**Hand-operated diamond wafer scriber for the laboratory bench**

**Who and why**
- University and pilot-line laboratories break wafers into dice a few at a time. Dicing saws are too costly for this and wet the wafer.
- The user sees the street, scratches it with a diamond, steps on, and breaks the wafer afterwards.

**Work**
- Samples from 10 mm square chips to 100 mm wafers (SEMI M1)
- Dice up to 20 mm; each step finely set in one go
- Second set of lines at 90° without a new alignment

**Targets**
- Travel at least 180 mm both ways, so that the wafer comes out from under the optics for loading
- Step readout to 0.02 mm; lines set parallel to the street within 0.01 mm over 100 mm
- Diamond force adjustable from 0.4 to 1.0 N, tool angle by ±8°
- Diamond off the wafer whenever the operator lets go or power fails
- View at 10 to 35×, also on a screen
- Dust drawn off at the cut
- Each hand may lean on the controls with 50 N

**Fits into**
- Bench space 700 wide, 800 deep, 600 mm high, controls anywhere in their travel, computer apart
- At most 30 kg without computer, for two people to lift
- House vacuum: 200 mbar absolute, 10 l/min, 6 mm tube
- No mains voltage inside the machine
- Diamonds with 1.5 mm shank; C-mount cameras
- Clean, dry room, 18 to 28 °C

**Business**
- 40 machines a year
- Cost to build: €7,000 with optics, without computer
- Maker: a small instrument workshop. No money for moulds, patterns or dies; one fitter builds each machine with hand tools.

---

### What the scratch asks for

The diamond needs a small, steady force, and the street needs micrometres sideways. Height matters far less if the diamond rides on a soft spring. So I spend precision on direction and stepping, and let the tool follow the wafer's height.

The heaviest loads come from the operator: 50 N on each hand control. The cutting force is about 1 N.

### Who moves, and on what

| Choice | Taken | Rejected, and why |
|---|---|---|
| Scribing motion | Wafer moves under a fixed tool | A moving tool must carry the microscope along, or the view leaves the line |
| Guides | Ø16 ground shafts, ball bushes | Dovetails: a 4 kg table at friction 0.15 drags with 6 N and sticks before it slides. Ready-made crossed-roller stages with 200 mm travel would eat too much of €7,000 |
| Base | Ladder of slotted aluminium profiles | A 25 mm steel plate of 403 × 575 weighs 45 kg, over the limit alone. In aluminium it weighs 16 kg and leaves no room for valves and wires |
| Fine X step | M6 × 0.5 spindle, 25 mm range | A 13 mm micrometer head can't step a 20 mm die |
| Diamond force | Spring on its own light lever | Magnet pressing directly: 60 K of warming raises copper's resistance by 23%, and the pull falls by about a third |

The X table runs on two bushes on the front shaft and one long bush on the rear. The Y carrier runs on four. X travel is 200 mm and Y travel 212 mm. Pulled fully forward, the chuck's rear edge stands 4.5 mm in front of the ring light, so a wafer can be laid down freely.

A shaft with 50 N at the middle of its 380 mm span sags 50 × 380³ / (48 × 206,000 × 3,217) = 0.09 mm. The soft tool lever absorbs that.

The shaft supports stand on the deck in 5 mm holes for M4 screws. They can shift, so the ball bushes set the shafts parallel and the fitter needs no jig.

### Finding the street

- **Angle:** a micrometer that reads to 0.01 mm turns the table through a lug at radius 131 mm. One such step is 0.01 / 131 × 100 = 0.0076 mm over 100 mm. A lever of 100 mm would only just reach the target.
- **Cross lines:** the index plate turns 90° between two screw stops above the fine-angle disc, so the alignment is kept. A sprung taper plunger wedges it against each stop.
- **Step:** a digital scale reads the X table directly to 0.01 mm, so spindle errors don't enter. An acetal plug under a 25 N spring takes up the spindle's backlash.
- **View:** a bought 8 to 40× zoom microscope looks 7 mm in front of the touchdown, on the same line. The tool stays out of its light.

### Holding a 10 mm chip

The chuck has three ring grooves. The inner one reaches 8 mm across, so a 10 mm chip covers it: π × 4² × 0.08 N/mm² = 4 N. The two outer grooves each breathe through one Ø0.4 hole, so uncovered they waste little vacuum. The vacuum rises through the hollow pivot, and indexing twists no hose.

### Landing the diamond

An arm lowers the tool; a separate lever on the arm carries the load.

- **Raised:** lifting spring and magnet plunger press the arm's tail down with 4.5 N at 154 mm, or 690 N·mm. The lowering spring opposes with 3.6 N at 111 mm, or 400 N·mm. The tool lever's weight and that of the tail with its counterweight cancel out, at some 400 N·mm each. Without power the tool therefore rises, 3.5 mm over the chuck.
- **Lowered:** the magnet only draws the plunger away, against 5.5 N at most; it is rated 8 N warm. The lowering spring then sinks the tool against an air dashpot.
- **Scribing:** the lever lifts off its stop, and only its own spring loads the tip. The spring gives 0.31 N/mm at 21 mm from the axle; the tip is at 67 mm. The nut squeezes the spring by 1 to 11 mm, and the lever's lift by 0.8 mm more. With 0.15 N of lever weight, the lowest setting is 1.8 × 0.31 × 21/67 + 0.15 = 0.32 N, the highest at least 11 × 0.31 × 21/67 + 0.15 = 1.2 N.
- **Softness:** at the tip the spring is 0.31 × (21/67)² = 0.03 N/mm, so 0.1 mm of height error changes the load by 0.003 N.

A steel inertia block sits over the lever's axle, so that the diamond bounces less. A nozzle beside the point draws off the dust.

### Forty a year without tooling

| Pieces | Material | Process, and what it asks |
|---|---|---|
| Frame profiles, pillar | Aluminium 6063-T6 | Sawn extrusion; screws in cores and slots |
| Floor, panels, covers | Aluminium 5052-H32 | Laser; the rear panels also folded |
| Deck | Aluminium 6061-T6 | Laser, screw seats milled |
| Supports, bridges, housings, carrier, arms, the lever's plate and rails | Aluminium 6061-T6 | Milled, mostly as outlines from one side; the outline's inside corners keep the cutter's radius |
| Chuck, index plate | Aluminium 6061-T6 | Turned, lapped, hard anodised; chuck PTFE coated |
| Pivot, X spindle, axles | Stainless 303 | Turned; axles ground |
| Nut bracket, plain bushes | Bronze CuSn12 | Milled or turned |
| Drag plug, glide pad | Acetal | Turned |
| Thrust washers | PTFE | Cut from sheet |
| Springs | Stainless 304 wire | Coiled |
| Dust nozzle | Brass C260 tube | Bent, mouth ground |

Shafts, ball bushes, bearings, micrometer heads, scale, magnet, dashpot, valves, microscope, ring light and camera are bought. A 24 V supply and the foot pedal stand outside the machine and plug in at the back.

### Building it with one fitter

1. Bolt the frame; fit floor, driver board, panels, wires and hoses while it is open.
2. Build the stage aside and lower it onto the loose deck with its shaft supports. Push in the X shafts, tighten the front supports, then each rear one with the table run to its end.
3. Connect the chuck hose, screw the deck down, and fit spindle and scale.
4. Mount head beam, arms, dashpot, magnet and tool lever, then chuck and tool holder.
5. Add microscope and camera.
6. Set heights and force, make a trial cut, and swing the crosshair onto it.

### Check against the brief

| Target | Verdict |
|---|---|
| 10 mm chips to 100 mm wafers | Sizes met; the grip on a chip, 4 N on slippery PTFE, missed by calculation: with 1 N from the diamond and friction of about 0.1 it holds (4 + 1) × 0.1 = 0.5 N, and the 90° point, ploughing at that load, pulls with about 2/π × 1 = 0.6 N. The chuck's centre needs a coating that grips better, or a stop for chips; then to be tested |
| 20 mm steps | Met: 25 mm |
| 90° without new alignment | Provided; repeatability to be tested |
| Travel 180 mm | Met: 200 and 212 mm |
| Readout 0.02 mm | Resolution met: 0.01 mm; accuracy of a step to be tested |
| Parallel within 0.01 mm in 100 | To be tested, with the straightness of travel; the setting is fine enough, 0.0076 mm for 0.01 mm at the micrometer |
| 0.4 to 1.0 N | Met by calculation: 0.32 to 1.2 N |
| Tool angle ±8° | Met: ±10° |
| Diamond off when let go or without power | Met: releasing the pedal or losing power cuts the magnet's current, and the lifting spring raises the tool |
| 10 to 35×, on a screen | Met: 8 to 40×, with C-mount camera |
| Dust | Nozzle fitted; to be tested |
| 50 N on each hand | Met by estimate: handle bar and shafts together give way by about 1 mm, and 3 mm is free over the deck |
| 700 × 800 × 600 mm | Met: 590 over the handles' sweep, 706 deep with the X clamp screw backed right off, 544 with the focus at its top |
| 30 kg | Met on estimates of 20 to 23 kg; to be weighed |
| Vacuum supply | Inlet fits; about 10 l/min with nozzle and two grooves open (7 + 2 × 1.3 = 9.6) leaves no reserve, so the restrictor's Ø1 orifice must become smaller; to be tested |
| No mains voltage inside | Met: 24 V |
| 1.5 mm shank | Met: Ø1.6 hole with a grub screw |
| Room of 18 to 28 °C | Met for the readout: 10 K stretches 20 mm of the steel scale by 20 × 0.000011 × 10 = 0.002 mm; drift of the crosshair to be tested |
| 40 a year, hand tools | No moulds, patterns or dies needed; the fitter's hours per machine are still to be worked out |
| €7,000 | Not costed; prices and hours must be added up before release. Profiles, bought guides and optics, and the absence of tooling serve it |

Weak spots I accept:
- Changing the tool's angle shifts the point by up to 5 mm either way from its middle place, so holder, nozzle and crosshair must be set again.
- The drag plug loses about 11% of its force after 0.3 mm of wear.
- With lifts under about 2 mm the dashpot controls the landing less well.
- Reaching the valves and board means unscrewing the deck with its stage.

design.py (build123d, millimetres) builds the pieces and their assembly, and ends with product, the parts list, where each made piece names the folder of its shop programs. Its other words: bodies: what moves as one, the first standing still; joins: how the copies of a body hold; joints: a tree, each at 0 in the pose drawn; stops: copies that meet at the end of a range; couples: gears, screws, belts and cables; followers: pushed along until they touch; springs: their two ends; order: each copy with the way it comes from, and how far; show: about six seconds of the product at work; beside: lies by the product; yearly: how many are made in a year; spec: the ratings, loads, sizes and flows of such a product; drives: what moves each axis; tools: tool points with their payload; harnesses: wires and cables with their ends, holds and runs, cut to length. Part 1 of 7:

FILE: design.py
"""Manual diamond wafer scriber with a 100 mm vacuum chuck, a digital X scale and a video microscope."""
import math

from build123d import *

# The origin lies on the bench under the chuck's centre; the operator sits at -y.

# ---- Screws and holes
PITCH = {2: 0.4, 2.5: 0.45, 3: 0.5, 4: 0.7, 5: 0.8, 6: 1}
CLEAR = {2: 2.4, 2.5: 2.9, 3: 3.4, 4: 4.5, 5: 5.5, 6: 6.6}
CAP_HEAD = {2: 3.8, 2.5: 4.5, 3: 5.5, 4: 7, 5: 8.5, 6: 10}
CAP_SINK = {2: 4.3, 2.5: 5, 3: 6, 4: 8, 5: 10, 6: 11}
CAP_KEY = {2: 1.5, 2.5: 2, 3: 2.5, 4: 3, 5: 4, 6: 5}
LOW_KEY = {2.5: 1.5, 3: 2, 4: 2.5, 5: 3, 6: 4}
FINE_PITCH, REAMER_ROOM, DOWEL_PRESS = 0.75, 0.6, 0.02  # holes for ISO 2338 pins are reamed so much under size

# ---- Base
FRONT, BACK = -269, 306
FOOT_D, FOOT_H, FOOT_X = 38, 38.5, 144
FOOT_FLANGE_D, FOOT_FLANGE_T = 48, 3
SHEET, COVER_T, DECK_T = 2, 1.5, 5
FLOOR_T = 1.5
CELL, CORE_D = 30, 5  # 30 series profile
SLOT_W, SLOT_LIP, SLOT_DEPTH = 6.2, 3, 9.7  # slot 6
SIDE_X = 185
PROFILE_SINK, PROFILE_SINK_D = 10, 13  # screw heads sit on the profiles' cores
HALF_W = SIDE_X + CELL / 2 + COVER_T
FRAME_LOW = FOOT_H + FLOOR_T
FRAME_MID, FRAME_TOP = FRAME_LOW + CELL, FRAME_LOW + 2 * CELL
LOW_SLOT, HIGH_SLOT = FRAME_MID - CELL / 2, FRAME_MID + CELL / 2
DECK_TOP = FRAME_TOP + DECK_T
SIDE_L, CROSS_L = BACK - FRONT - 2 * SHEET, 2 * SIDE_X - CELL
FRONT_CROSS_Y, PILLAR_FRONT, PILLAR_TOP = -245, 274, 238
REAR_CROSS_Y, PILLAR_Y = PILLAR_FRONT - CELL / 2, PILLAR_FRONT + CELL
WINDOW_X, WINDOW_Y = 120, (-141, 130)
DECK_SIDE_SCREWS = [(x, y) for x in (-SIDE_X, SIDE_X) for y in (-218, 7)]
DECK_CROSS_SCREWS = [(-85, REAR_CROSS_Y), (85, REAR_CROSS_Y)]
FLOOR_SCREWS = [(x, y) for x in (-SIDE_X, SIDE_X) for y in (-200, 20, 220)]
FEET = [(x, y) for x in (-FOOT_X, FOOT_X) for y in (FRONT_CROSS_Y, REAR_CROSS_Y)]
COVER_SCREWS_Y = (-185, 25, 235)

# ---- Controls, driver board and lines
EXHAUST_X, VACUUM_X = 42, 82
LAMP_X, POWER_X = 123, 155
TOGGLE_THROW, TOGGLE_PIVOT = 25, 4.5
INLET_X, DUST_X = -130, -70  # rear unions
MAGNET_SOCKET_X, PEDAL_X, JACK_X = 65, 110, 148  # rear sockets
SUB_D_SCREWS, PASSAGE_D = 25, 16  # nine-pole D-sub; holes for the lines in the rear member
PASSAGES = (INLET_X, DUST_X, MAGNET_SOCKET_X, PEDAL_X, JACK_X)
SUB_D_PITCH, SUB_D_ROWS, SUB_D_BACK = 2.77, 2.84, 11
SWITCH_BACK, LAMP_BACK, JACK_BACK = 30, 14, 13  # depths behind the panel
SCREW_LOCK, SCREW_LOCK_STUD, SCREW_LOCK_IN = (3, 5, 4), 6, 3  # thread, flats and height of the D-subs' posts; their stud; and the plug screw's depth in them
HOOD_L, HOOD_EAR, PLUG_SCREW_HEAD = 38, 12, (5.5, 24)  # the magnet plug's hood and its thumb screws
SWITCH_TAGS, TAG_L = 4, 4  # solder tags
LAMP_PINS, JACK_TAGS = 2.54, 4  # so far apart
UNION_ENDS, PIVOT_FITTING_L = (-16, 11), 17  # the mouths of the push-in fittings
HOSE_IN, VALVE_HOSE_IN, PIVOT_HOSE_IN = 13, 9, 14  # a hose is pushed so deep into them
VALVE_PORTS, VALVE_BACK = 6.5, 36
VALVE_SIZE, VALVE_NOSE, VALVE_WAY = (26, 16, 24), 7, 2.5  # its body, its threaded nose and its drilled ways
VALVE_SEATS, VALVE_SEAT_D, VALVE_ROOM = (-15.1, -12), 5, 9  # the vent's seat and the pump's, and the chamber between them
VALVE_STEM_D, VALVE_HEAD_D, VALVE_SEAL_Z = 3, 6.7, -5.5
POPPET_D, POPPET_T, POPPET_SQUEEZE = 7, 2.4, 0.3
POPPET_Z, POPPET_BORE = VALVE_SEATS[1] + POPPET_SQUEEZE - POPPET_T, 2  # when shut
VALVE_SPRING = (-23, POPPET_Z - 2.5)
HEEL_L, HEEL_R, HEEL_PAST = 4.2, 0.8, 4  # the toggle's heel goes so many degrees past centre, and so stays on
HEEL_OFF, HEEL_ON = (TOGGLE_PIVOT - HEEL_R - HEEL_L * math.cos(math.radians(angle)) for angle in (2 * TOGGLE_THROW - HEEL_PAST, HEEL_PAST))
VALVE_STROKE = HEEL_OFF - HEEL_ON
BOARD_AT, BOARD_SIZE = (118, 180), (90, 60)
BOARD_HOLES, BOARD_T = (80, 50), 1.6
STANDOFF_H = 10
TRIMMER, TRIMMER_HOLE = (9, 12), 8  # the delay is set through a plugged hole in the deck
TRIMMER_AT = (BOARD_AT[0] + TRIMMER[0], BOARD_AT[1] + TRIMMER[1])
BOARD_SCREW_D = 3.2
TERMINAL_PITCH, TERMINAL_HOLE, TERMINAL_MOUTH_W, TERMINAL_MOUTH_Z = 5.08, 1.3, 3, (2.5, 6.4)
TERMINAL_STEP, TERMINAL_ROW = 22, 23
TERMINALS = {name: (k * TERMINAL_STEP, side * TERMINAL_ROW, 90 + 90 * side)  # x, y and turn on the board; the wires enter from its edge
             for side, row in ((1, ("magnet", "pedal", "supply")), (-1, ("lamp", "switch", "switch light"))) for k, name in enumerate(row, -1)}
VALVE_NUT, LAMP_NUT, SWITCH_NUT = (10, 15, 3), (6, 8, 3), (16, 19, 3)  # thread, flats, height
BULKHEAD_NUT, SOCKET_NUT = (12, 14, 4), (8, 10, 2)
HOSE_D, HOSE_BORE = 6, 4
LOOM_D = 5  # the front panel's six wires in their sleeve
CLIP_T, CLIP_EYE = 1.2, 11  # nylon P-clips
CLIP_SLACK = 0.5  # between two clips in a row
# Wires and fixed hoses run high on the profiles, and leave the floor bare for the chuck's hose
LOOM_CLIPS_Y, INLET_CLIPS_Y, DUST_CLIPS_Y = (-175, -50, 75), (-175, -30, 75, 175), (-145, -15)
FRONT_CLIPS_X = (-40, -105)  # for the dust hose, on the front profile's back
CHUCK_CLIP = Plane(Pos(30, -165, FRAME_LOW) * Rot(0, 0, -90))  # aims the hose's loop at the bare front left of the floor
CHUCK_CLIP_SCREW = tuple(CHUCK_CLIP.origin + CHUCK_CLIP.x_dir * CLIP_EYE)[:2]
DROP_Z, DROP_ANGLE = FRAME_LOW + 10, 195  # the elbow under the pivot carries the hose's end clear of the floor, and points along its loop
DROP_SHOULDER, DROP_BARB = 5, (4.2, 10)  # from its corner; the barbs' diameter and length
FITTING_D, FITTING_L, FITTING_EYE_T = 12, 38, 4  # tee and restrictor
TEE_X, TEE_EYE = -80, 10  # on top of the front profile
RESTRICTOR_Y, ORIFICE_D = 125, 1  # on the left profile; 7 l/min, so that the open nozzle leaves the chuck its vacuum
PILLAR_BACK, SLOT_NUT = PILLAR_Y + CELL, (-6, 11)
FILTER_D, FILTER_BOWL, FILTER_L = 16, 26, 60  # the dust filter behind the pillar
FILTER_OUT, FILTER_BASE = 14, 3  # its holder
FILTER_AT = (CELL / 2, PILLAR_BACK + FILTER_OUT, 150)
CAMERA_CLIP_D, CAMERA_CLIP_Z = 8, 210  # it closes tightly round the camera's cable and the ring light's
MAGNET_CABLE_D, MAGNET_CLIP_Z, PLUG_CLIP_Z = 4, 222, 150
COVER_CLIP_Z, CLINCH_NUT, CLINCH_SHANK = 310, (7.9, 2), (5.4, 0.9)  # this clip keeps any pull off the magnet's winding

# ---- XY stage
SHAFT_D, SHAFT_Z = 16, 134
BUSH_D, BUSH_L = 28, 37  # linear ball bush 16 x 28
LONG_BUSH_L = 70
REAR_HOUSING_L, REAR_HOUSING_R, REAR_HOUSING_SCREWS = 77, 19, (25, 13)
CIRCLIP_T, CIRCLIP_GROOVE, CIRCLIP_SLOT = 1.2, 29.4, 1.3  # DIN 472, bore 28
LEAD_IN = 0.5
FRONT_SHAFT_Y, REAR_SHAFT_Y, REAR_SHAFT_Z = -250, 223, 129
Y_SHAFT_X = 107
SUPPORT_IN, SUPPORT_T, RIGHT_SUPPORT_T = 190, 12, 20
REAR_SUPPORT_T, REAR_SUPPORT_R = 10, 12
SUPPORT_X, REAR_SUPPORT_X = SUPPORT_IN + SUPPORT_T / 2, SUPPORT_IN + REAR_SUPPORT_T / 2
SUPPORT_Y, SUPPORT_NECK = (-15, 16), [(16, 9), (11, 12, 4.5)]  # foot and rear outline of the front supports, from the shaft
SUPPORT_RECESS = (4, -16, (-21, -12))  # in the left one's nose: half width, floor and heights
SUPPORT_GRUB = Vector(-SUPPORT_T / 2, -4, -19)  # flush in the right one's inner face
SUPPORT_SCREWS, REAR_SUPPORT_SCREWS = (-9, 9), (-7, 7)  # along y from the shaft
SUPPORT_FEET = ([(side * SUPPORT_X, FRONT_SHAFT_Y + y) for side in (-1, 1) for y in SUPPORT_SCREWS]
                + [(side * REAR_SUPPORT_X, REAR_SHAFT_Y + y) for side in (-1, 1) for y in REAR_SUPPORT_SCREWS])
SUPPORT_HOLE, SUPPORT_SINK = 5, (8.5, 2.5)  # wide, with flat seats, so that each support can shift 0.4 mm and the ball bushes set the shafts parallel
HOUSING_R, HOUSING_L, HOUSING_TAIL = 23, 44, 27
HOUSING_SOLE = 21  # the Y housings' flat underside; the handle bar on it passes 3 mm over the deck, clear of it under a leaning hand
HOUSING_SCREW, HOUSING_PITCH = 20, 14
SLIT = 2
X_HOUSING_X, X_HOUSING_SCREW_Z = 68, -17
BRIDGE_FRONT, BRIDGE_REAR, BRIDGE_R = (-226, -212), (198, 210), 14
BRIDGE_SLIT_END, BRIDGE_CLAMPS, BRIDGE_SCREW_X = 71, (94, 80), 53
ROOF_END, ROOF_T = 229, 5
X_PLATE_HALF, X_PLATE_T, X_PLATE_NOTCH = 66, 8, 39
X_SLOT_W, X_SLOT_Y = 60, (-176, 158)
CARRIER_HALF, CARRIER_T, CARRIER_SINK = 99, 6, 3.5
CARRIER_CLAMP_HOLE = 11
CARRIER_TOP, BRIDGE_TOP = SHAFT_Z + HOUSING_R, SHAFT_Z + BRIDGE_R
Y_HOUSING_Y, CARRIER_SCREW_X = CARRIER_HALF - HOUSING_L / 2, Y_SHAFT_X - HOUSING_SCREW
CARRIER_CLAMPS = [(i * CARRIER_SCREW_X, j * Y_HOUSING_Y) for i in (-1, 1) for j in (-1, 1)]
CARRIER_SCREWS = [(x, y + k * HOUSING_PITCH) for x, y in CARRIER_CLAMPS for k in (-1, 1)]
X_SHAFT_L, Y_SHAFT_L = 398, BRIDGE_REAR[1] - BRIDGE_FRONT[0]
X_TRAVEL = SUPPORT_IN - X_HOUSING_X - HOUSING_L / 2
Y_TRAVEL = (BRIDGE_FRONT[1] + CARRIER_HALF, BRIDGE_REAR[0] - CARRIER_HALF)
HANDLE_X, HANDLE_Z = 180, 171
HANDLE_D, HANDLE_L = 19, 95
UPRIGHT_Y, UPRIGHT_W = 78, 30
UPRIGHT_T, UPRIGHT_SCREWS, UPRIGHT_GRUB = 10, 9, 4
BAR_Y, BAR_T, BAR_TOP = (42, 88), 5, SHAFT_Z - HOUSING_SOLE
BAR_SCREWS = [(side * CARRIER_SCREW_X, y) for side in (-1, 1) for y in (Y_HOUSING_Y - HOUSING_PITCH, Y_HOUSING_Y)]
UPRIGHT_FEET = [(side * HANDLE_X + k * UPRIGHT_SCREWS, UPRIGHT_Y + UPRIGHT_T / 2) for side in (-1, 1) for k in (-1, 1)]

# ---- Clamps, fine drives and scale
KNOB_D, KNOB_T = 20, 8
KNOB_BORE, KNOB_SEAT, KNOB_GRIP = 4.5, 5, 0.06
CLAMP_THREAD_END = 22
CLAMP_BORE, CLAMP_THREAD = SHAFT_D + 0.05, 18
SPINDLE_COLLAR, SPINDLE_COLLAR_D = 8, 16
JOURNAL_D, SPINDLE_BUSH_D = 5, 8
X_BLOCK, X_BLOCK_FRONT = (-26, 27), -40
X_KNOB_X, Y_KNOB_Y = -3, -18
CLAMP_SCREW_L = 50
SPINDLE_Y, SPINDLE_Z, SPINDLE_PITCH = -283, 154, 0.5
X_FINE = (-9, 16)
SPINDLE_ARM, SPINDLE_ARM_SCREWS, SPINDLE_ARM_T = (-12, 5), (-8, 1), 8
SPINDLE_SHOULDER = SPINDLE_ARM[1] + SPINDLE_COLLAR
SPINDLE_RECESS = (11, 3.5)  # in the arm's left face, round the spindle's end screw
SPINDLE_BUSH = (SPINDLE_ARM[0] + SPINDLE_RECESS[1] - 0.5, SPINDLE_ARM[1])
SHIM = (JOURNAL_D, 10, 0.5)  # DIN 988
DISC_SPRING, DISC_SPRING_H = (5.2, 10, 0.25), 0.45  # DIN 2093 C 10, 0.55 high when free; it draws the collar against the bush with 38 N
SPINDLE_START = SPINDLE_BUSH[0] - SHIM[2] - DISC_SPRING_H
NUT_X, NUT_HALF, NUT_TOP = (29, 43), 7, 9
NUT_FOOT_X, NUT_FOOT_HALF, NUT_FOOT_T = 17.5, 8, 6
NUT_SEAT = -4  # from the shaft
NUT_SCREWS = [(22.5, SPINDLE_Y + y) for y in (-3.5, 3.5)]
SPINDLE_KNOB_X, SPINDLE_KNOB_L, SPINDLE_KNOB_BORE = 52, 24, 16
SPINDLE_KNOB_D, SPINDLE_KNURL = 15, (11.5, SPINDLE_KNOB_L - 0.5)
SPINDLE_GRUB, SPINDLE_END = 6, 66
DRAG_D, DRAG_L, DRAG_GRUB = 4.8, 4.5, 6  # a sprung plug presses the spindle into the flanks of its nut, and so takes up the backlash
DRAG_SADDLE, DRAG_WEAR = 0.8, 0.3  # the depth of its saddle, and how far it may bed into the thread
STEM_D, STEM_L = 9.5, 8  # micrometer head 0-13 mm
MICROMETER_REACH, MICROMETER_PITCH = 18, 0.5  # its reach at mid travel
Y_BLOCK, Y_BLOCK_OUT, Y_BLOCK_IN = (-26, 14), -40, 13
Y_BLOCK_Z, Y_NOSE_Z, Y_LEDGE_TOP = (-18, 13.5), (-12, 5), -7  # from the shaft
Y_TAIL, PAD_AT = 24, (17, -12)  # the block's tail bears on the carrier's underside through a pad, and so cannot turn about the shaft
PAD_D, PAD_STEM, PAD_H = 8, 4, HOUSING_R - CARRIER_T - Y_BLOCK_Z[1] - 0.05
Y_FINE_X, Y_FINE_Z, Y_FINE = -135, 152, 5
Y_FOOT_X, Y_FOOT_SCREWS = (-7, 13), (-3.5, 6)  # the micrometer plate's foot, from the micrometer
Y_FOOT_OUT, Y_FOOT_T = 1, 8
LUG_T, LUG_SCREWS = 8, 8
LUG_FOOT, LUG_END = 6, 6
Y_LUG_Y, Y_LUG_Z, Y_LUG_SINK = -12, (-9, 1), 2
Y_LUG_EYE_X, Y_LUG_EYE_D, Y_LUG_SLIT = -12, 5, 1
POST_W, POST_TOP, Y_POST_Y = 14, 8.5, 8
RETURN_SPRING_D, RETURN_SPRING_L = 6, 20
SPRING_SEAT_D, SPRING_SEAT = 6.2, 2
GUIDE_PIN_D, GUIDE_PIN_L = 4, 18  # hardened; one end is the micrometer's anvil and the other guides the spring
SCALE_Y, SCALE_Z = -248, 162
SCALE_W, SCALE_T = 16, 4
LEDGE_T, LEDGE_WALL, LEDGE_END = 7, 6, 4  # the scale's seats: floor, rear wall and end wall
LEDGE_GAP = 7  # the cutter's way between the walls
JAW_T, JAW_HEEL, JAW_DRAW = 9, 1.5, 0.3  # the scale's clamps rock on their heels
JAW_CAP = 2
SCALE_CLAMPS = (-SUPPORT_X, 216)
LEDGE_LIP, SCALE_PLAY = (1.5, 1), 0.2  # the low stop at the scale's left end: width and height; and the room to it
SCALE_ENDS = (SCALE_CLAMPS[0] - SUPPORT_T / 2 + LEDGE_LIP[0] + SCALE_PLAY, SCALE_CLAMPS[1] + SUPPORT_T / 2)
SCALE_SEAT = SCALE_Z - SHAFT_Z
SUPPORT_SHOULDER = SCALE_SEAT - LEDGE_T - 1
LEDGE_Y = (SCALE_Y - FRONT_SHAFT_Y - SCALE_W / 2 + JAW_DRAW, SCALE_Y - FRONT_SHAFT_Y + SCALE_W / 2 + LEDGE_WALL)
SCALE_STRIP = (SCALE_CLAMPS, (-6, 7), (SCALE_T - 0.8, SCALE_T))
READER_X, READER_Y = (-85, -13), (-269, -238)
READER_H, READER_PLATE_T = 13, 3
READER_LOW, READER_WINDOW = CARRIER_TOP + READER_PLATE_T - SCALE_Z, ((-77, -38), (-11, 3))
READER_GLASS = [(low - 1, high + 1) for low, high in READER_WINDOW]  # under the window's rim
READER_KEYS, READER_KEY_Y, READER_KEY = (-61, -45), -15.5, (8, 4.5, 0.8)
READER_LID_X, READER_SEAMS = -31, (-30, -20)
READER_BOARD = ((READER_X[0] + 3, READER_X[1] - 3), (-19, 8), (SCALE_T + 0.3, SCALE_T + 1.1))
COIN_AT, COIN_D, COIN_H = (-23.5, -11, READER_BOARD[2][1]), 11.6, 5.4  # IEC SR44
COIN_LID = (14, 1)
COIN_SKIRT, COIN_PITCH, COIN_CONTACT = 1.5, 0.5, 0.2  # the lid's thread, and the contact's strip
ZEBRA_Y, ZEBRA_Z = (READER_GLASS[1][0] + 0.5, READER_GLASS[1][1] - 0.5), (COIN_AT[2], READER_LOW + READER_H - 1.5)
READER_SCREWS = [(-40, -262), (-20, -262)]
READER_PLATE_SCREWS = [(-X_HOUSING_X + k * HOUSING_PITCH, -231.5) for k in (-1, 1)]
READER_PLATE_HOLE = 4  # wide, so that the reader is set in line with its beam

# ---- Rotary table
DISC_D, DISC_T = 215, 8
DISC_TOP, DISC_FLAT = 169, 106.5
NOTCH_R = 8
PIVOT_D, PIVOT_BUSH_D = 20, 24
PIVOT_BUSH_BORE = PIVOT_D + 0.03  # the press fit closes it to size
PIVOT_FLANGE_D, PIVOT_FLANGE_T, PIVOT_PCD = 44, 5, 33
THRUST_D, THRUST_T = 110, 1
CHUCK_D, CHUCK_T, CHUCK_TOP = 112, 9, 195
CHUCK_PIN_ANGLE, CHUCK_PIN_IN = -38, 46
CHUCK_PIN_HOLE = 6.05  # the grip pin is glued, as a press fit would bulge the lapped faces
INDEX_LOW, INDEX_TOP = DISC_TOP + THRUST_T, CHUCK_TOP - CHUCK_T
INDEX_WEB, WAVE_H = 8, 1  # the index plate's floor, and the wave washer on it
WAVE_T, WAVE_FREE = 0.2, 2.2  # its strip and free height; at 23 N it leaves the table light enough for the return spring and the plunger to turn
PIVOT_NUT_H, PIVOT_SCREWS = 4.5, (90, 210, 330)
SEAL_Z, PIVOT_NUT_Z = INDEX_LOW + INDEX_WEB / 2, INDEX_LOW + INDEX_WEB + WAVE_H
PIVOT_SEAL, PIVOT_NECK, PIVOT_TOP = (z - CARRIER_TOP + CARRIER_T for z in (SEAL_Z, PIVOT_NUT_Z, INDEX_TOP - 2))
PIVOT_THREAD, FINE_RELIEF = 16, 1.2
PIVOT_BORE, PIVOT_PORT = 4.2, 7
SEAL_GROOVE = (17.5, 2)  # for an O-ring 17 x 1.5
SPIGOT_D, SPIGOT_BORE, SPIGOT_PORT = 40, 35, 3.5  # the centring ring
SPIGOT_H, CHUCK_RECESS = 3, 3.5  # its height over the plate, and its seat in the chuck
SUCTION_D, SUCTION_BACK, SUCTION_GROOVE = 0.8, 2, (1, 0.3)
BLEED_D = 0.4  # an uncovered groove draws only 1.3 l/min through it
VACUUM_GROOVE, VACUUM_SLOT = (4, 2), (79, 6)  # a size across and a depth
CHUCK_RELIEF = 0.6  # the rim falls away outside the lapped face
GROOVE_RADII = (26, 40)
SUCTION = ((3.5, 3, SUCTION_D), (8, 1, BLEED_D), (12, 1, BLEED_D))  # each groove's radius, and the count and size of its holes; a 10 mm chip covers the first
BAND_R, BAND_Z, BAND_ANGLE = 61, (171, 184.5), 225
BAND_SCREW_Z, BAND_SCREWS, BAND_SINK = 175.5, 31, 3.2
BLOCK_W = 14
PLUNGER_Z, PLUNGER_BLOCK, PLUNGER_SCREWS = 180, (64, 100), (72, 92)
PLUNGER_LIFT, PLUNGER_TAPER = 6, 5.5
PLUNGER_TIP, PLUNGER_END = 58, 119  # radii from the pivot; the tip stays 2 mm off the plate's rim, so that the taper always wedges
PLUNGER_D, PLUNGER_CONE = 5.96, 62  # its stem, and where the taper starts
PLUNGER_COLLAR, PLUNGER_SEAT = (66, 72), 94  # the spring lies between them
STOP_R, STOP_Z, STOP_BLOCK = 68.5, 179, (6, 30)
STOP_SCREWS, STOP_PIN_ANGLE = (16, 25), 45
PIN_D, PIN_L = 6, 24
STOP_PIN_IN, STOP_LOCK = 48, 10
STOPS = [Rot(0, 0, STOP_PIN_ANGLE + turn) * Pos(STOP_R, 0, 0) * Rot(0, 0, way) for turn, way in ((0, -90), (90, 90))]
PLUNGER = Rot(0, 0, -90)
BLOCK_FEET = [(place * Pos(x, 0, 0)).position for place, xs in ((STOPS[0], STOP_SCREWS), (STOPS[1], STOP_SCREWS), (PLUNGER, PLUNGER_SCREWS)) for x in xs]
ANGLE_X, ANGLE_Z, ANGLE_POSTS = 131, 165, ((-22, -14), (20, 25))
ANGLE_WEB, ANGLE_RANGE = -6, 2
ANGLE_BRACKET_SCREWS = [(91, -10), (91, 16)]
WAFER_D = 100  # the largest that the chuck takes
SAMPLE_D, SAMPLE_T, SAMPLE_FLAT = 76.2, 0.38, 22.2  # SEMI M1, 3 inch
SAMPLE_X = 14  # its cleaved edge, from the chuck's centre

# ---- Scribing head
BEAM_T = 25
COLUMN_Y, COLUMN_D = 132, 32
COLUMN_SINK, COLUMN_TOP = 3, 340
BEAM_TOP = PILLAR_TOP + BEAM_T
COLUMN_SCREWS = [(-8, -6), (8, -6)]
COLUMN_FLAT, REAR_FLAT_H = 12, 12  # the microscope's overhang seats its socket on the edges of two flats, as in vees, with no side play
AIM_Z, AIM_R = 311, 42  # two fine screws bear on the column's pin at this radius, and swing the crosshair 0.8 mm a turn
AIM_PIN_L, AIM_PIN_IN, AIM_ROOM = 40, 6, 8  # the pin's length, the radius at which it starts, and its room in the fork
AIM_SCREW_D, AIM_SCREW_L, AIM_PITCH, AIM_BALL = 4, 12, 0.25, 2.5
FORK_HALF, FORK_H, FORK_END = 12, 12, AIM_R + 6
FORK_FOOT_HALF, FORK_FOOT_T, FORK_SCREWS = 22, 5, 17
HOSE_CLIPS_Y, HOSE_CLIP_Z = (215, PILLAR_Y), 243  # screws of the dust hose's clips on the beam
ARM_Y, ARM_Z = 139, 252
LEVER_Y, LEVER_Z, LEVER_HALF = 68, 226, 32.5
ARM_IN, ARM_T = 33.5, 6
ARM_FRONT, ARM_REAR, ARM_LOW = 63, 265, (220, 236)
ARM_HIGH, ARM_WEB = (259, 276), 20
ARM_OUT, ARM_MID = ARM_IN + ARM_T, ARM_IN + ARM_T / 2
AXLE_HALF = ARM_MID - 0.2  # short, so that its screws draw arms, spacers and inner rings together
AXLE_D, BEARING_D, BEARING_W = 5, 11, 5  # ball bearing 685
AXLE_FIT = AXLE_D - 0.01  # ground to IT5; the axles slip through the fitted bearings, and the lever's inner rings slide under their spring
BEARING_SEAT = 10.99  # N7
SPACER = (5.2, 7)  # bore and outside
BEARING_SPAN, SLEEVE = 2 * (CELL - BEARING_W), (9, 10.95)
ARM_PRELOAD = (8.4, 10.8, 0.8)  # bore, outside and fitted height of the wave spring that presses the arm's sliding right outer ring outward with 12 N
SLEEVE_L = BEARING_SPAN - ARM_PRELOAD[2]
CROSS_PLATE_Y, CROSS_PLATE_T, CROSS_SCREWS_Y = (79, 98), 5, (67, 89)
LEVER_STOP = (-29, 94)
LEVER_PIN_Y, LEVER_PIN_HOLE, LEVER_PIN_PLAY = 103, 6, 2.2  # a screw in the right arm stands in this hole of the rail, and ends the lever's lift
LEVER_SWING = math.degrees(LEVER_PIN_PLAY / (LEVER_PIN_Y - LEVER_Y))
TAIL_FRONT, TAIL_T = 215, 6
TONGUE_HALF, TONGUE_END = 12, 319
TONGUE_LUG = (15, 10)  # length and height of its end, which takes the weight's rod
TAIL_SCREWS_Y = (224, 256)
LIFT_STOP_Y, LIFT_BUSH_H = 232, 11
DROP_STOP_Y, DROP_STOP_Z, DROP_SCREWS = 257, 305, 4.5
LIFT_BUSH_D, LIFT_BUSH_L, LIFT_BUSH_HEAD = 12, 7.5, 15
TAIL_TOP = ARM_HIGH[1] + TAIL_T
ANVIL_Z = TAIL_TOP + LIFT_BUSH_H - MICROMETER_REACH

# ---- Magnet, dashpot and counterweight
# The lifting spring presses the plunger on the arm's tail, and so holds the tool up. The magnet only draws the plunger away;
# the lowering spring then sinks the tool against the dashpot at about 20 mm/s, and the counterweight trims that speed
BOX_Y, BOX_TOP = (272, 314), 391
BOX_WALL, BOX_FLOOR = 8, 6
LID_T = 4
BOX_SCREWS_Z = (280, 359)
BOX_WINDOW, BOX_SCREW_X, BOX_CORNER = (274, 296), CELL - BOX_WALL / 2, 7
SHELF_Z, SHELF_T, SHELF_SCREWS = 323, 8, 12.5
MAGNET_Y, MAGNET_L = 293, 52
MAGNET_CORE, MAGNET_STROKE = 34, 6.4
GROMMET_Z = 372
MAGNET_FOOT_D, MAGNET_FOOT_H, MAGNET_STUD = 18, 6, 8  # the plunger's foot
DASHPOT_AT, LOWERING_AT = (13, 250), (-13, 250)
DASHPOT_D, DASHPOT_BORE, DASHPOT_POCKET = 27, 24, (28, 19)  # its case, its cylinder, and its seat in the beam's top
DASHPOT_NUT, DASHPOT_STUD_L, DASHPOT_HOLE = (10, 15, 3), 11, 10.2
DASHPOT_Z = BEAM_TOP - DASHPOT_POCKET[1]
PISTON_Z, PISTON_T, PISTON_ROD_OUT = ARM_Z - 2.5, 3, 3
PISTON_GAP = 1.5  # with the tool raised, the piston stands so near the closed end that the air under it, 30 N/mm, holds it back from the start
LOWERING_POCKET = (17.5, 17)
MAGNET_D, MAGNET_NOSE, MAGNET_NOSE_L = 38, 20, 13
MAGNET_NUT, MAGNET_PITCH, MAGNET_HOLE = (MAGNET_NOSE, 24, 3), 1.5, 20.5  # the can is turned until its lead faces the grommet, and then locked by its nut
MAGNET_WALL, MAGNET_END = 2, 4
ARMATURE_D, BOBBIN_T, WINDING_D = 14, 1, 33
POLE_ANGLE, POLE_FLAT = 45, 3  # the plunger's cone enters the pole, which gives the pull at a long stroke
POLE_CONE = (ARMATURE_D - POLE_FLAT) / 2 / math.tan(math.radians(POLE_ANGLE / 2))
MAGNET_OHMS = 70
WEIGHT_Y, WEIGHT_D, WEIGHT_L = 326, 28, 24
WEIGHT_ROD_D, WEIGHT_ROD_IN, WEIGHT_ROD_L = 6, 9, 70
JAM_NUT = (WEIGHT_ROD_D, 10, 3)
WEIGHT_LOCK, WEIGHT_OUT = 18, 21

# ---- Tool lever, tool holder and dust nozzle
LEVER_FRONT, LEVER_PLATE = 0, (233, 238)
RAIL_X, RAIL_Y = (24, 32), (35, 124)
RAIL_LOW, RAIL_SCREWS_Y = 218.5, (41, 55)
RAIL_MID, LEVER_GAP = sum(RAIL_X) / 2, ARM_IN - RAIL_X[1]
LEVER_PRELOAD = (5.7, 7.3, LEVER_GAP)  # this wave spring presses the lever, through both its bearings, against the left arm with 17 N
LEVER_SINKS = {-1: 0, 1: LEVER_GAP}  # the right bearing and its spacer lie deeper in their rail, to leave the spring its room
INERTIA_SIZE, INERTIA_FOOT, INERTIA_SCREWS = (65, 18, 24.5), 3, 20.5
BALANCE_Y, BALANCE_T, BALANCE_SCREW_Y = (99, 124), 5, 112
BALANCE_TAIL = (15, 12.5)  # half width and length; it trims the lever's own weight on the tip to 15 g
BARREL_Y, BARREL_D, BARREL_H = 89, 18, 40
BARREL_FLOOR, BARREL_BORE, BARREL_THREAD = 2, 15.5, 12  # the bore clears the force nut over the lever's whole lift
FORCE_SPRING_D, BARREL_SEAT = 8, (8.5, 1.5)
FORCE_SPRING_L, FORCE_TRAVEL = 25, 10
FORCE_ROD_L, FORCE_THREAD = 74, 6
FORCE_ROD_TOP = RAIL_LOW - BALANCE_T - 4 + FORCE_ROD_L  # a nut under the balance plate locks it
FORCE_NUT_HEAD = BARREL_H + FORCE_TRAVEL + 2 - BARREL_FLOOR - FORCE_SPRING_L
HOLDER_Y, HOLDER_HALF, HOLDER_T = (-11, 36), 33.5, 4  # from the trunnions
HOLDER_SHIFT = 8  # the point wanders 9.4 mm over the range of the tool's angle; the nozzle slides the rest
EAR_X, EAR_HALF, EAR_TOP = (17.2, 23.5), 11, 236
EAR_LOW, EAR_SCREWS = 215.5, 6
EAR_MID = sum(EAR_X) / 2
TOOL_Y, TOOL_Z, TOOL_LEAN = 9.5, 222, 20
TOOL_SWING, TOOL_REACH = 10, 25  # the raised point stands 3.5 mm over the chuck; at another angle the holder is slid in or out to the same height
POINT = Vector(0, TOOL_Y, TOOL_Z) + Vector(0, 0, -TOOL_REACH).rotate(Axis.X, -TOOL_LEAN)
TOOL_BLOCK_Y, TOOL_BLOCK_H = (-4.5, 6.5), 12  # its front stays out of the microscope's sight
SHANK_HOLE, SHANK_IN, SHANK_SCREW_Z = 1.6, 10, -11.5
TOOL_HOLDER, TOOL_HOLDER_D = (-15, 21), 6
SHANK_D = 1.5
TRUNNION_D, TRUNNION_IN = 4, 11
TOOL_HOLDER_FIT, TRUNNION_BORE = TOOL_HOLDER_D - 0.02, TRUNNION_D + 0.03  # the trunnions are bought pins, so their play is in the bore
COLLAR_D, COLLAR_OUT, COLLAR_GRUB = 18, 36, 4
POINTER_T, POINTER_SCREWS, SCALE_PLATE_SCREWS = 1.5, 6.3, 7.5
TILT_PIN_R, TILT_PIN_X, TILT_HOLE = 6.5, 28.5, 4.3
ENGRAVED, POINTER_MARKS = 0.3, [((4, 8.5), (30, 210))]  # radii and angles
SCALE_MARKS = [((27, 30.5), range(90 - TOOL_SWING, 91 + TOOL_SWING, 2)), ((30, 32), range(90 - TOOL_SWING, 91 + TOOL_SWING, TOOL_SWING))]
DUST_Z, DUST_PORT_Y = 222.5, 48
DUST_HOSE_D, DUST_BORE = 4, 2.5
ELBOW_OUT, BARB_STOP, BARB = 10.5, 3, [(2.6, 2), (2.6, 4.5), (3.1, 4.5), (2.4, 7)]
NOZZLE_D, NOZZLE_WALL, NOZZLE_BEND = 2.6, 0.5, 5.5
NOZZLE_RISE, NOZZLE_MITRE, NOZZLE_TOE = 12, 28, 0.5  # the mitre begins so far over the pipe's axis
NOZZLE_MOUTH = POINT + (1.2, 0, 0.95)  # just beside the point's swing; the mitre's heel rides 0.4 mm over the wafer
NOZZLE = Plane(Pos(NOZZLE_MOUTH) * Rot(0, -NOZZLE_RISE, 0))
NOZZLE_BARE, NOZZLE_LEG, RISER_Y, RISER_Z = 13, 16, 14.5, 207.5
NOZZLE_IN, NOZZLE_SEAT, NOZZLE_GRUB_Y, DUST_HOSE_IN = 10, 2.65, 41.5, 3  # the pipe runs on inside the hose, and is clamped in the right rail
NOZZLE_CORNERS = [NOZZLE_MOUTH + NOZZLE.x_dir * NOZZLE_LEG, Vector(RAIL_MID, RISER_Y, RISER_Z), Vector(RAIL_MID, RISER_Y, DUST_Z)]

# ---- Coil springs: wire, outside diameter, active coils, free length, fitted length
RETURN_COIL = (0.7, RETURN_SPRING_D, 15, 34, RETURN_SPRING_L)
PLUNGER_COIL = (0.7, 7.8, 9, 32, PLUNGER_SEAT - PLUNGER_COLLAR[1])
LIFTING_COIL = (1, 17, 13, 52, SHELF_Z + SHELF_T - MAGNET_NOSE_L - TAIL_TOP - MAGNET_FOOT_H)  # the lowering spring is the same, on a shorter lever
DRAG_COIL = (0.8, 4.6, 7, 13.2, SPINDLE_Z - 3 - DRAG_L - SHAFT_Z - NUT_SEAT - DRAG_GRUB)  # 25 N, which holds the table against 40 N either way
FORCE_COIL = (0.6, FORCE_SPRING_D, 9, 26, FORCE_SPRING_L)  # 0.32 to 1.2 N at the tip
VACUUM_COIL = (0.45, 4.2, 5, 9, VALVE_SPRING[1] - VALVE_SPRING[0])
EXHAUST_COIL = (*VACUUM_COIL[:-1], VACUUM_COIL[-1] - VALVE_STROKE)  # the same spring, in the valve that is on

# ---- Microscope and computer
OPTIC_Y = -5  # on the scribed line, 7 mm in front of the touchdown, so that the tool stays out of the light's way
RING_Z, RING_D, RING_BORE = (273, 279, 299), 95, 66
RING_CABLE_ANGLE, RING_CABLE_Z = 120, 291
RING_SCREWS, RING_LIP, RING_GROOVE = (20, 80), 1, 64
BODY_HALF, BODY_Y, BODY_Z = 29, (-30, 36), (301, 382, 394)
HEAD_TOP = 457
ZOOM_Y, ZOOM_Z = OPTIC_Y + 17, 325
ZOOM_D, ZOOM_X = 38, (31, 61)
FOCUS_Y, FOCUS_Z, FOCUS_D = 121, 358, 50
FOCUS_X, FOCUS_RANGE = (26, 47), (-12, 25)
MODULE, PINION_TEETH = 0.5, 24  # the focus drive
PRESSURE_ANGLE, BACKLASH = 20, 0.04
PINION_R, FOCUS_LEAD = MODULE * PINION_TEETH / 2, math.pi * MODULE * PINION_TEETH
RACK_W, RACK_BACK, RACK_TEETH = 8, 3, range(-19, 12)  # its teeth are counted from the pinion
RACK_Z = tuple(FOCUS_Z + math.pi * MODULE * k for k in (RACK_TEETH[0] - 0.5, RACK_TEETH[-1] + 0.5))
DRIVE_HALF, DRIVE_Y, DRIVE_Z = 25, (112, 158), (305, 393)
SLIDE_Y = 90
COLUMN_LOCK_Z = 322
EYE_AT, EYE_RISE, EYE_TUBE_L = (0, OPTIC_Y - 42.5, 421.5), 29.5, 124
LOCK_SCREWS = [(-BODY_HALF - 1.5, y, z) for y, z in ((-4, 388.5), (-4, 452), (-38, 423))]
CAMERA_Z, CAMERA_BACK, CAMERA_LOCK_Z = 491, 24, 4.5
USB_X, USB_Z, USB_L = -11, 16, 46
C_MOUNT_D, C_MOUNT_PITCH, MOUNT_RING = 25.4, 0.794, (31, 6)  # 1 inch x 32
TRIPOD_Y, TRIPOD_Z, TRIPOD_BUSH = -33, 16, (5, 8, 6)
CABLE_D = 4.5
RING_SLEEVE_L = 28
TIE_AT, TIE_ANGLE = (-57, 92, 292), 105  # binds the camera's cable to the ring light's, just behind its stiff sleeve, and so rides with the microscope
OPTIC_WALL = 4
LIGHT_D, OBJECTIVE_D, EYEPIECE_D = 18, 40, 23.2  # the light's way through the housings
ZOOM_BARREL_D, ZOOM_LENSES_Z, CELL_H = 23, (321, 342, 363), 5  # the outer lenses slide together about the fixed middle one
ZOOM_TURN, ZOOM_RACK_X, ZOOM_TEETH = 150, 17, range(-12, 13)  # pinion and rack as in the focus drive
ZOOM_TRAVEL, ZOOM_RACK_Z = ZOOM_TURN * FOCUS_LEAD / 360, tuple(ZOOM_Z + math.pi * MODULE * k for k in (ZOOM_TEETH[0] - 0.5, ZOOM_TEETH[-1] + 0.5))

ZOOM_RODS, ZOOM_ROD_D, ZOOM_ROD_Z = [(x, -7) for x in (-ZOOM_RACK_X, ZOOM_RACK_X)], 4, (302, 387)
ZOOM_MARKS, DIOPTRE_MARKS = range(-ZOOM_TURN, ZOOM_TURN + 1, 50), range(130, 281, 15)
RELAY_LENS_Z, LENS_T = 474, 4
SPLITTER_HALF, SPLITTER_H = 11, 26
FIELD_LENS_Z, RETICLE_Z, EYE_LENS_Z = 12, -10, 39  # from the eyepiece's shoulder
EYE_STOP_D = 13
SENSOR_Z, SENSOR_BOARD = 17.5, 30  # at the C-mount's flange distance
LED_BOARD_Z, LED_COUNT = 284, 36  # in the ring light
FLANGE_SCREWS_R = 23
LIGHT_PLUG_AT, LIGHT_PLUG_D = (320, 490), 10
COMPUTER_AT, COMPUTER_TURN, COMPUTER_TILT = (610, 210, 0), -31.5, 15
COMPUTER_SIZE, COMPUTER_EDGE = (567, 398, 45), (23, -63, 100)
COMPUTER_FACE = Pos(COMPUTER_EDGE) * Rot(90 - COMPUTER_TILT, 0, 0)
STAND_FOOT, SCREEN = (0, -24, 0), ((-255, 255), (77, 364))
USB_AT, MAINS_AT = (-250, 70), (120, 70)  # the sockets in the computer's back
USB_A, USB_A_L = (12, 4.5, 9), 34  # USB type A

X, Y, Z = Vector(1, 0, 0), Vector(0, 1, 0), Vector(0, 0, 1)
ORIGIN, CUT, BOTH = (0, 0, 0), Mode.SUBTRACT, (-1, 1)
STANDING = (Align.CENTER, Align.CENTER, Align.MIN)


# ---- Features, used inside BuildPart
def at(point, way=Z, along=None):
    """The place at point whose z axis is way."""
    return Location(Plane(origin=point, x_dir=along, z_dir=way))


def radial(angle, radius=1, z=0):
    return Vector(radius * math.cos(math.radians(angle)), radius * math.sin(math.radians(angle)), z)


def about(half, middle=0):
    return middle - half, middle + half


def less(sizes, datum):
    return tuple(size - datum for size in sizes)


def block(xs, ys, zs, mode=Mode.ADD):
    with Locations(tuple(sum(span) / 2 for span in (xs, ys, zs))):
        Box(*(abs(span[1] - span[0]) for span in (xs, ys, zs)), mode=mode)


def rod(d, length, way, *starts, mode=Mode.ADD):
    with Locations(*(at(start, way) for start in starts)):
        Cylinder(d / 2, length, align=STANDING, mode=mode)


def drill(d, depth, way, *mouths):
    rod(d, depth, way, *mouths, mode=CUT)


def tap(size, depth, way, *mouths):
    """Blind threads; the core drill goes three pitches deeper."""
    drill(size, depth, way, *mouths)
    drill(size - PITCH[size], depth + 3 * PITCH[size], way, *mouths)


def ream(d, depth, way, *mouths):
    """Blind H7 holes; the drill goes on under the reamer."""
    drill(d, depth, way, *mouths)
    drill(round(d - 0.2, 1), depth + REAMER_ROOM, way, *mouths)


def counterbore(size, sunk, depth, way, *mouths):
    drill(CLEAR[size], depth, way, *mouths)
    drill(CAP_SINK[size], sunk, way, *mouths)


def countersink(size, depth, way, *mouths, tapped=False):
    """For ISO 10642 heads."""
    drill(size if tapped else CLEAR[size], depth, way, *mouths)
    with Locations(*(at(mouth, way) for mouth in mouths)):
        Cone(1.12 * size, size / 2, 0.62 * size, align=STANDING, mode=CUT)


def oblong(us, vs, radius=0):
    return [(us[0], vs[0], radius), (us[1], vs[0], radius), (us[1], vs[1], radius), (us[0], vs[1], radius)]


def mirrored(half):
    """The whole outline, from its right half."""
    return [*half, *((-u, *rest) for u, *rest in reversed(half))]


def prism(way, span, corners, mode=Mode.ADD):
    """Extrudes corners (u, v, radius) over span along X (y, z), Y (x, z) or Z (x, y)."""
    plane = Plane.YZ.offset(span[0]) if way == X else Plane.XZ.offset(-span[0]) if way == Y else Plane.XY.offset(span[0])
    with BuildSketch(plane, mode=Mode.PRIVATE) as outline:
        Polygon(*(corner[:2] for corner in corners), align=None)
        for u, v, radius in (corner for corner in corners if len(corner) == 3 and corner[2]):
            fillet(outline.vertices().sort_by_distance((u, v, 0))[0], radius)
    extrude(outline.sketch, amount=span[1] - span[0], dir=way, mode=mode)


def turned(*rows, bore=0, place=Location(), mode=Mode.ADD):
    """Revolves rows of (diameter, z) about the z axis of place."""
    points = [(bore / 2, rows[0][1]), *((d / 2, z) for d, z in rows), (bore / 2, rows[-1][1])]
    with BuildSketch(Plane(place * Plane.XZ.location), mode=Mode.PRIVATE) as section:
        Polygon(*dict.fromkeys(points), align=None)
    revolve(section.sketch, Axis.Z.located(place), mode=mode)


def hexagon(flats, zs, mode=Mode.ADD):
    prism(Z, zs, [tuple(radial(60 * k, flats / math.sqrt(3)))[:2] for k in range(6)], mode)


def flutes(d, zs, count, width):
    """Grip grooves along a round face."""
    drill(width, zs[1] - zs[0], Z, *(radial(360 * (k + 0.5) / count, d / 2 + width / 5, zs[0]) for k in range(count)))


def bush_seat(way, length, grooves=0):
    """An H7 bore for a ball bush, with lead-ins; grooves is the length of the bush that two circlips hold."""
    half = [(BUSH_D, grooves / 2), (CIRCLIP_GROOVE, grooves / 2), (CIRCLIP_GROOVE, grooves / 2 + CIRCLIP_SLOT), (BUSH_D, grooves / 2 + CIRCLIP_SLOT)] if grooves else []
    half += [(BUSH_D, length / 2 - LEAD_IN), (BUSH_D + 2 * LEAD_IN, length / 2)]
    turned(*((d, -z) for d, z in reversed(half)), *half, place=at(ORIGIN, way), mode=CUT)


def sub_d_shell(grow=0, middle=0):
    """The outline of a nine-pole D-sub, shell size E."""
    return [(middle + u, v, radius) for u, v, radius in mirrored([(7.4 + grow, -4 - grow, 2 + grow), (8.8 + grow, 4 + grow, 2 + grow)])]


def ticks(radii, zs, angles, width=0.2):
    with Locations(*(Rot(0, 0, angle) * Pos(sum(radii) / 2, 0, sum(zs) / 2) for angle in angles)):
        Box(radii[1] - radii[0], width, zs[1] - zs[0], mode=CUT)


def slotted_section(plane, columns, rows):
    """The section of a 30 series aluminium profile."""
    slot = mirrored([(4.1, -SLOT_DEPTH), (8.3, -5.5), (8.3, -1.8), (5.5, -1.8), (5.5, -SLOT_LIP), (SLOT_W / 2, -SLOT_LIP), (SLOT_W / 2, 0)])
    with BuildSketch(plane, mode=Mode.PRIVATE) as section:
        RectangleRounded(columns * CELL, rows * CELL, 2)
        with GridLocations(CELL, CELL, columns, rows):
            Circle(CORE_D / 2, mode=CUT)
        with GridLocations(columns * CELL - 6.7, rows * CELL - 6.7, 2, 2):
            RectangleRounded(3.7, 3.7, 0.8, mode=CUT)
        for turn, across, deep in ((0, columns, rows), (90, rows, columns), (180, columns, rows), (270, rows, columns)):
            with Locations(*(Rot(0, 0, turn) * Pos((k - (across - 1) / 2) * CELL, deep * CELL / 2) for k in range(across))):
                Polygon(*slot, align=None, mode=CUT)
            if deep == 2 and turn < 180:  # the hollow between two cells
                end = across * CELL / 2 - 1.7
                with Locations(Rot(0, 0, turn)):
                    Polygon(*mirrored([(end - 9.2, -9.7), (end - 4.6, -5.1), (end, -5.1), (end, 5.1), (end - 4.6, 5.1), (end - 9.2, 9.7)]), align=None, mode=CUT)
    return section.sketch


# ---- Standard parts
def make_screw(standard, size, length):
    tip = ((0.8 * size, -length), (size, 0.1 * size - length))
    with BuildPart() as screw:
        if standard == "ISO4762":
            turned(*tip, (size, 0), (CAP_HEAD[size], 0), (CAP_HEAD[size], 0.9 * size), (CAP_HEAD[size] - 0.2 * size, size))
            hexagon(CAP_KEY[size], (0.45 * size, size), CUT)
        elif standard == "ISO7380":
            head = 10.5 if size == 6 else 1.9 * size
            turned(*tip, (size, 0))
            with BuildSketch(Plane.XZ):
                with BuildLine():
                    Polyline((0.42 * size, 0.55 * size), (0, 0.55 * size), (0, 0), (head / 2, 0), (head / 2, 0.08 * size))
                    RadiusArc((0.42 * size, 0.55 * size), (head / 2, 0.08 * size), size)
                make_face()
            revolve(axis=Axis.Z)
            hexagon(LOW_KEY[size], (0.2 * size, size), CUT)
        elif standard == "ISO10642":
            turned(*tip, (size, -0.62 * size), (2.24 * size, 0))
            hexagon(LOW_KEY[size], (-0.44 * size, 0), CUT)
        else:  # ISO4026
            turned(*tip, (size, 0))
            hexagon(size / 2, (-min(0.6 * size, length / 2), 0), CUT)
    return screw.part


def make_ring(bore, d, length):
    with BuildPart() as ring:
        turned((d, 0), (d, length), bore=bore)
    return ring.part


def make_disc_spring():
    """As fitted; its rim lies on z = 0."""
    bore, d, thick = DISC_SPRING
    with BuildPart() as disc:
        with BuildSketch(Plane.XZ):
            Polygon((d / 2, 0), (d / 2, thick), (bore / 2, DISC_SPRING_H), (bore / 2, DISC_SPRING_H - thick), align=None)
        revolve(axis=Axis.Z)
    return disc.part


def make_dowel(d, length):
    with BuildPart() as pin:
        turned((0.8 * d, 0), (d, 0.1 * d), (d, length - 0.1 * d), (0.8 * d, length))
    return pin.part


def make_threaded_rod(size, length):
    with BuildPart() as stud:
        rod(size, length, -Z, ORIGIN)
    return stud.part


def make_o_ring(bore, cord):
    with BuildPart() as ring:
        Torus((bore + cord) / 2, cord / 2)
    return ring.part


def make_nut(size, flats, height):
    with BuildPart() as nut:
        hexagon(flats, (0, height))
        drill(size, height, Z, ORIGIN)
    return nut.part


def make_lock_nut():
    """M6, with a nylon insert."""
    with BuildPart() as nut:
        hexagon(10, (0, 5.2))
        turned((9.4, 5.2), (8, 7))
        drill(6, 7, Z, ORIGIN)
    return nut.part


def make_clinch_nut():
    """M4; its body stands on z = 0, and its shank is pressed into the sheet."""
    (d, height), (shank, depth) = CLINCH_NUT, CLINCH_SHANK
    with BuildPart() as nut:
        turned((shank, -depth), (shank, 0), (d, 0), (d, height), bore=4)
    return nut.part


def make_slot_nut(size):
    """Slide-in nut for slot 6; its shoulders lie on z = 0."""
    with BuildPart() as nut:
        prism(X, SLOT_NUT, mirrored([(3.5, -5), (5.3, -3.2), (5.3, 0), (2.95, 0), (2.95, 0.9)]))
        drill(size, 6, Z, (0, 0, -5))
    return nut.part


def make_ball_bush(length):
    with BuildPart() as bush:
        turned((BUSH_D - 1, 0), (BUSH_D, 0.5), (BUSH_D, length - 0.5), (BUSH_D - 1, length), bore=SHAFT_D + 0.04)
        drill(23, 0.8, Z, ORIGIN, (0, 0, length - 0.8))  # the wipers lie inside the sleeve
    return bush.part


def make_circlip():
    """DIN 472, 28 x 1.2, as it sits in its groove."""
    with BuildPart() as ring:
        rod(CIRCLIP_GROOVE + 4, CIRCLIP_T, Z, ORIGIN)
        drill(24.8, CIRCLIP_T, Z, (0, -0.6, 0))
        rod(5, CIRCLIP_T, Z, *((x, -11.3, 0) for x in about(4.9)))
        rod(CIRCLIP_GROOVE, CIRCLIP_T, Z, ORIGIN, mode=Mode.INTERSECT)
        block(about(2.7), (-CIRCLIP_GROOVE, 0), (0, CIRCLIP_T), CUT)
        drill(2, CIRCLIP_T, Z, *((x, -11.3, 0) for x in about(4.9)))
    return ring.part


def make_p_clip(d):
    """The line runs along y, and the screw stands at +x."""
    middle = d / 2 + CLIP_T
    with BuildPart() as clip:
        rod(2 * middle, 10, Y, (0, -5, middle))
        prism(Z, (0, 2 * CLIP_T), [(0, -5), (CLIP_EYE + 5, -5, 4), (CLIP_EYE + 5, 5, 4), (0, 5)])
        drill(d, 10, Y, (0, -5, middle))
        drill(4.4, 2 * CLIP_T, Z, (CLIP_EYE, 0, 0))
    return clip.part


def make_terminal_block():
    """Two poles; the wires enter from -y."""
    poles = about(TERMINAL_PITCH / 2)
    with BuildPart() as terminal:
        prism(X, about(TERMINAL_PITCH), [(-4, 0), (3.6, 0), (3.6, 6.4), (3.2, 10), (-2.6, 10), (-4, 6.4)])
        drill(3.8, 1.8, -Z, *((x, 0, 10) for x in poles))
        for x in poles:
            block(about(TERMINAL_MOUTH_W / 2, x), (-4, 2.5), TERMINAL_MOUTH_Z, CUT)
            block(about(0.3, x), about(1.7), (7.4, 8.2), CUT)
        rod(1, 3.8, -Z, *((x, 0, 0) for x in poles))
    return terminal.part


def make_shaft(length):
    with BuildPart() as shaft:
        turned((SHAFT_D - 2, -length / 2), (SHAFT_D, 1 - length / 2), (SHAFT_D, length / 2 - 1), (SHAFT_D - 2, length / 2))
    return shaft.part


def make_micrometer_sleeve():
    """The stem's shoulder lies on z = 0, and the spindle points up."""
    with BuildPart() as sleeve:
        turned((10.5, -24), (10.5, 0), (STEM_D, 0), (STEM_D, STEM_L), bore=5)
        with Locations(*((5.25, 0, -2.5 - k) for k in range(14))):
            Box(0.6, 3, 0.2, mode=CUT)
    return sleeve.part


def make_micrometer_thimble():
    with BuildPart() as thimble:
        turned((6.5, -39), (7.5, -38.5), (7.5, -36), (12, -36), (13.5, -35), (13.5, -25), (13, -25), (13, -13), (11.4, -9))
        drill(10.6, 23, -Z, (0, 0, -9))
        flutes(13.5, (-36, -25), 48, 0.6)
        ticks((5.65, 7), (-11, -9), [14.4 * k + 7.2 for k in range(25)])
        turned((5, -32), (5, MICROMETER_REACH - 0.6), (1, MICROMETER_REACH))
    return thimble.part


def make_push_in_fitting():
    """M5, for 6 mm tube."""
    with BuildPart() as fitting:
        turned((5, -4), (5, 0), (11.5, 0), (11.5, 15), (8, 15), (8, 16), (10.5, 16), (10.5, PIVOT_FITTING_L), bore=2.5)
        drill(6.1, PIVOT_HOSE_IN, -Z, (0, 0, PIVOT_FITTING_L))
        turned((7, 12), (7, 14), bore=HOSE_D - 0.05)  # the collet, which bites into the tube
    return fitting.part


def make_drop_elbow():
    """Its barbs point along z and x."""
    d, length = DROP_BARB
    ridge = DROP_SHOULDER + length - 2
    with BuildPart() as elbow:
        block(*[about(HOSE_D / 2)] * 3)
        for way in (Z, X):
            turned((HOSE_D - 0.2, 0), (HOSE_D - 0.2, DROP_SHOULDER), (HOSE_BORE, DROP_SHOULDER), (HOSE_BORE, ridge), (d, ridge), (HOSE_BORE - 0.3, DROP_SHOULDER + length), place=at(ORIGIN, way))
        for way in (Z, X):
            drill(3, DROP_SHOULDER + length + 2, way, way * -2)
    return elbow.part


def make_hose_elbow():
    """M3, for 4 mm tube; its barb points along x."""
    with BuildPart() as elbow:
        rod(3, 2.5, -Z, ORIGIN)
        block(about(2.5), about(2.5), (0, ELBOW_OUT + 2.5))
        turned(*BARB, place=at(Z * ELBOW_OUT, X))
        drill(1.8, ELBOW_OUT + 4, Z, (0, 0, -2.5))
        drill(1.7, BARB[-1][1], X, Z * ELBOW_OUT)
    return elbow.part
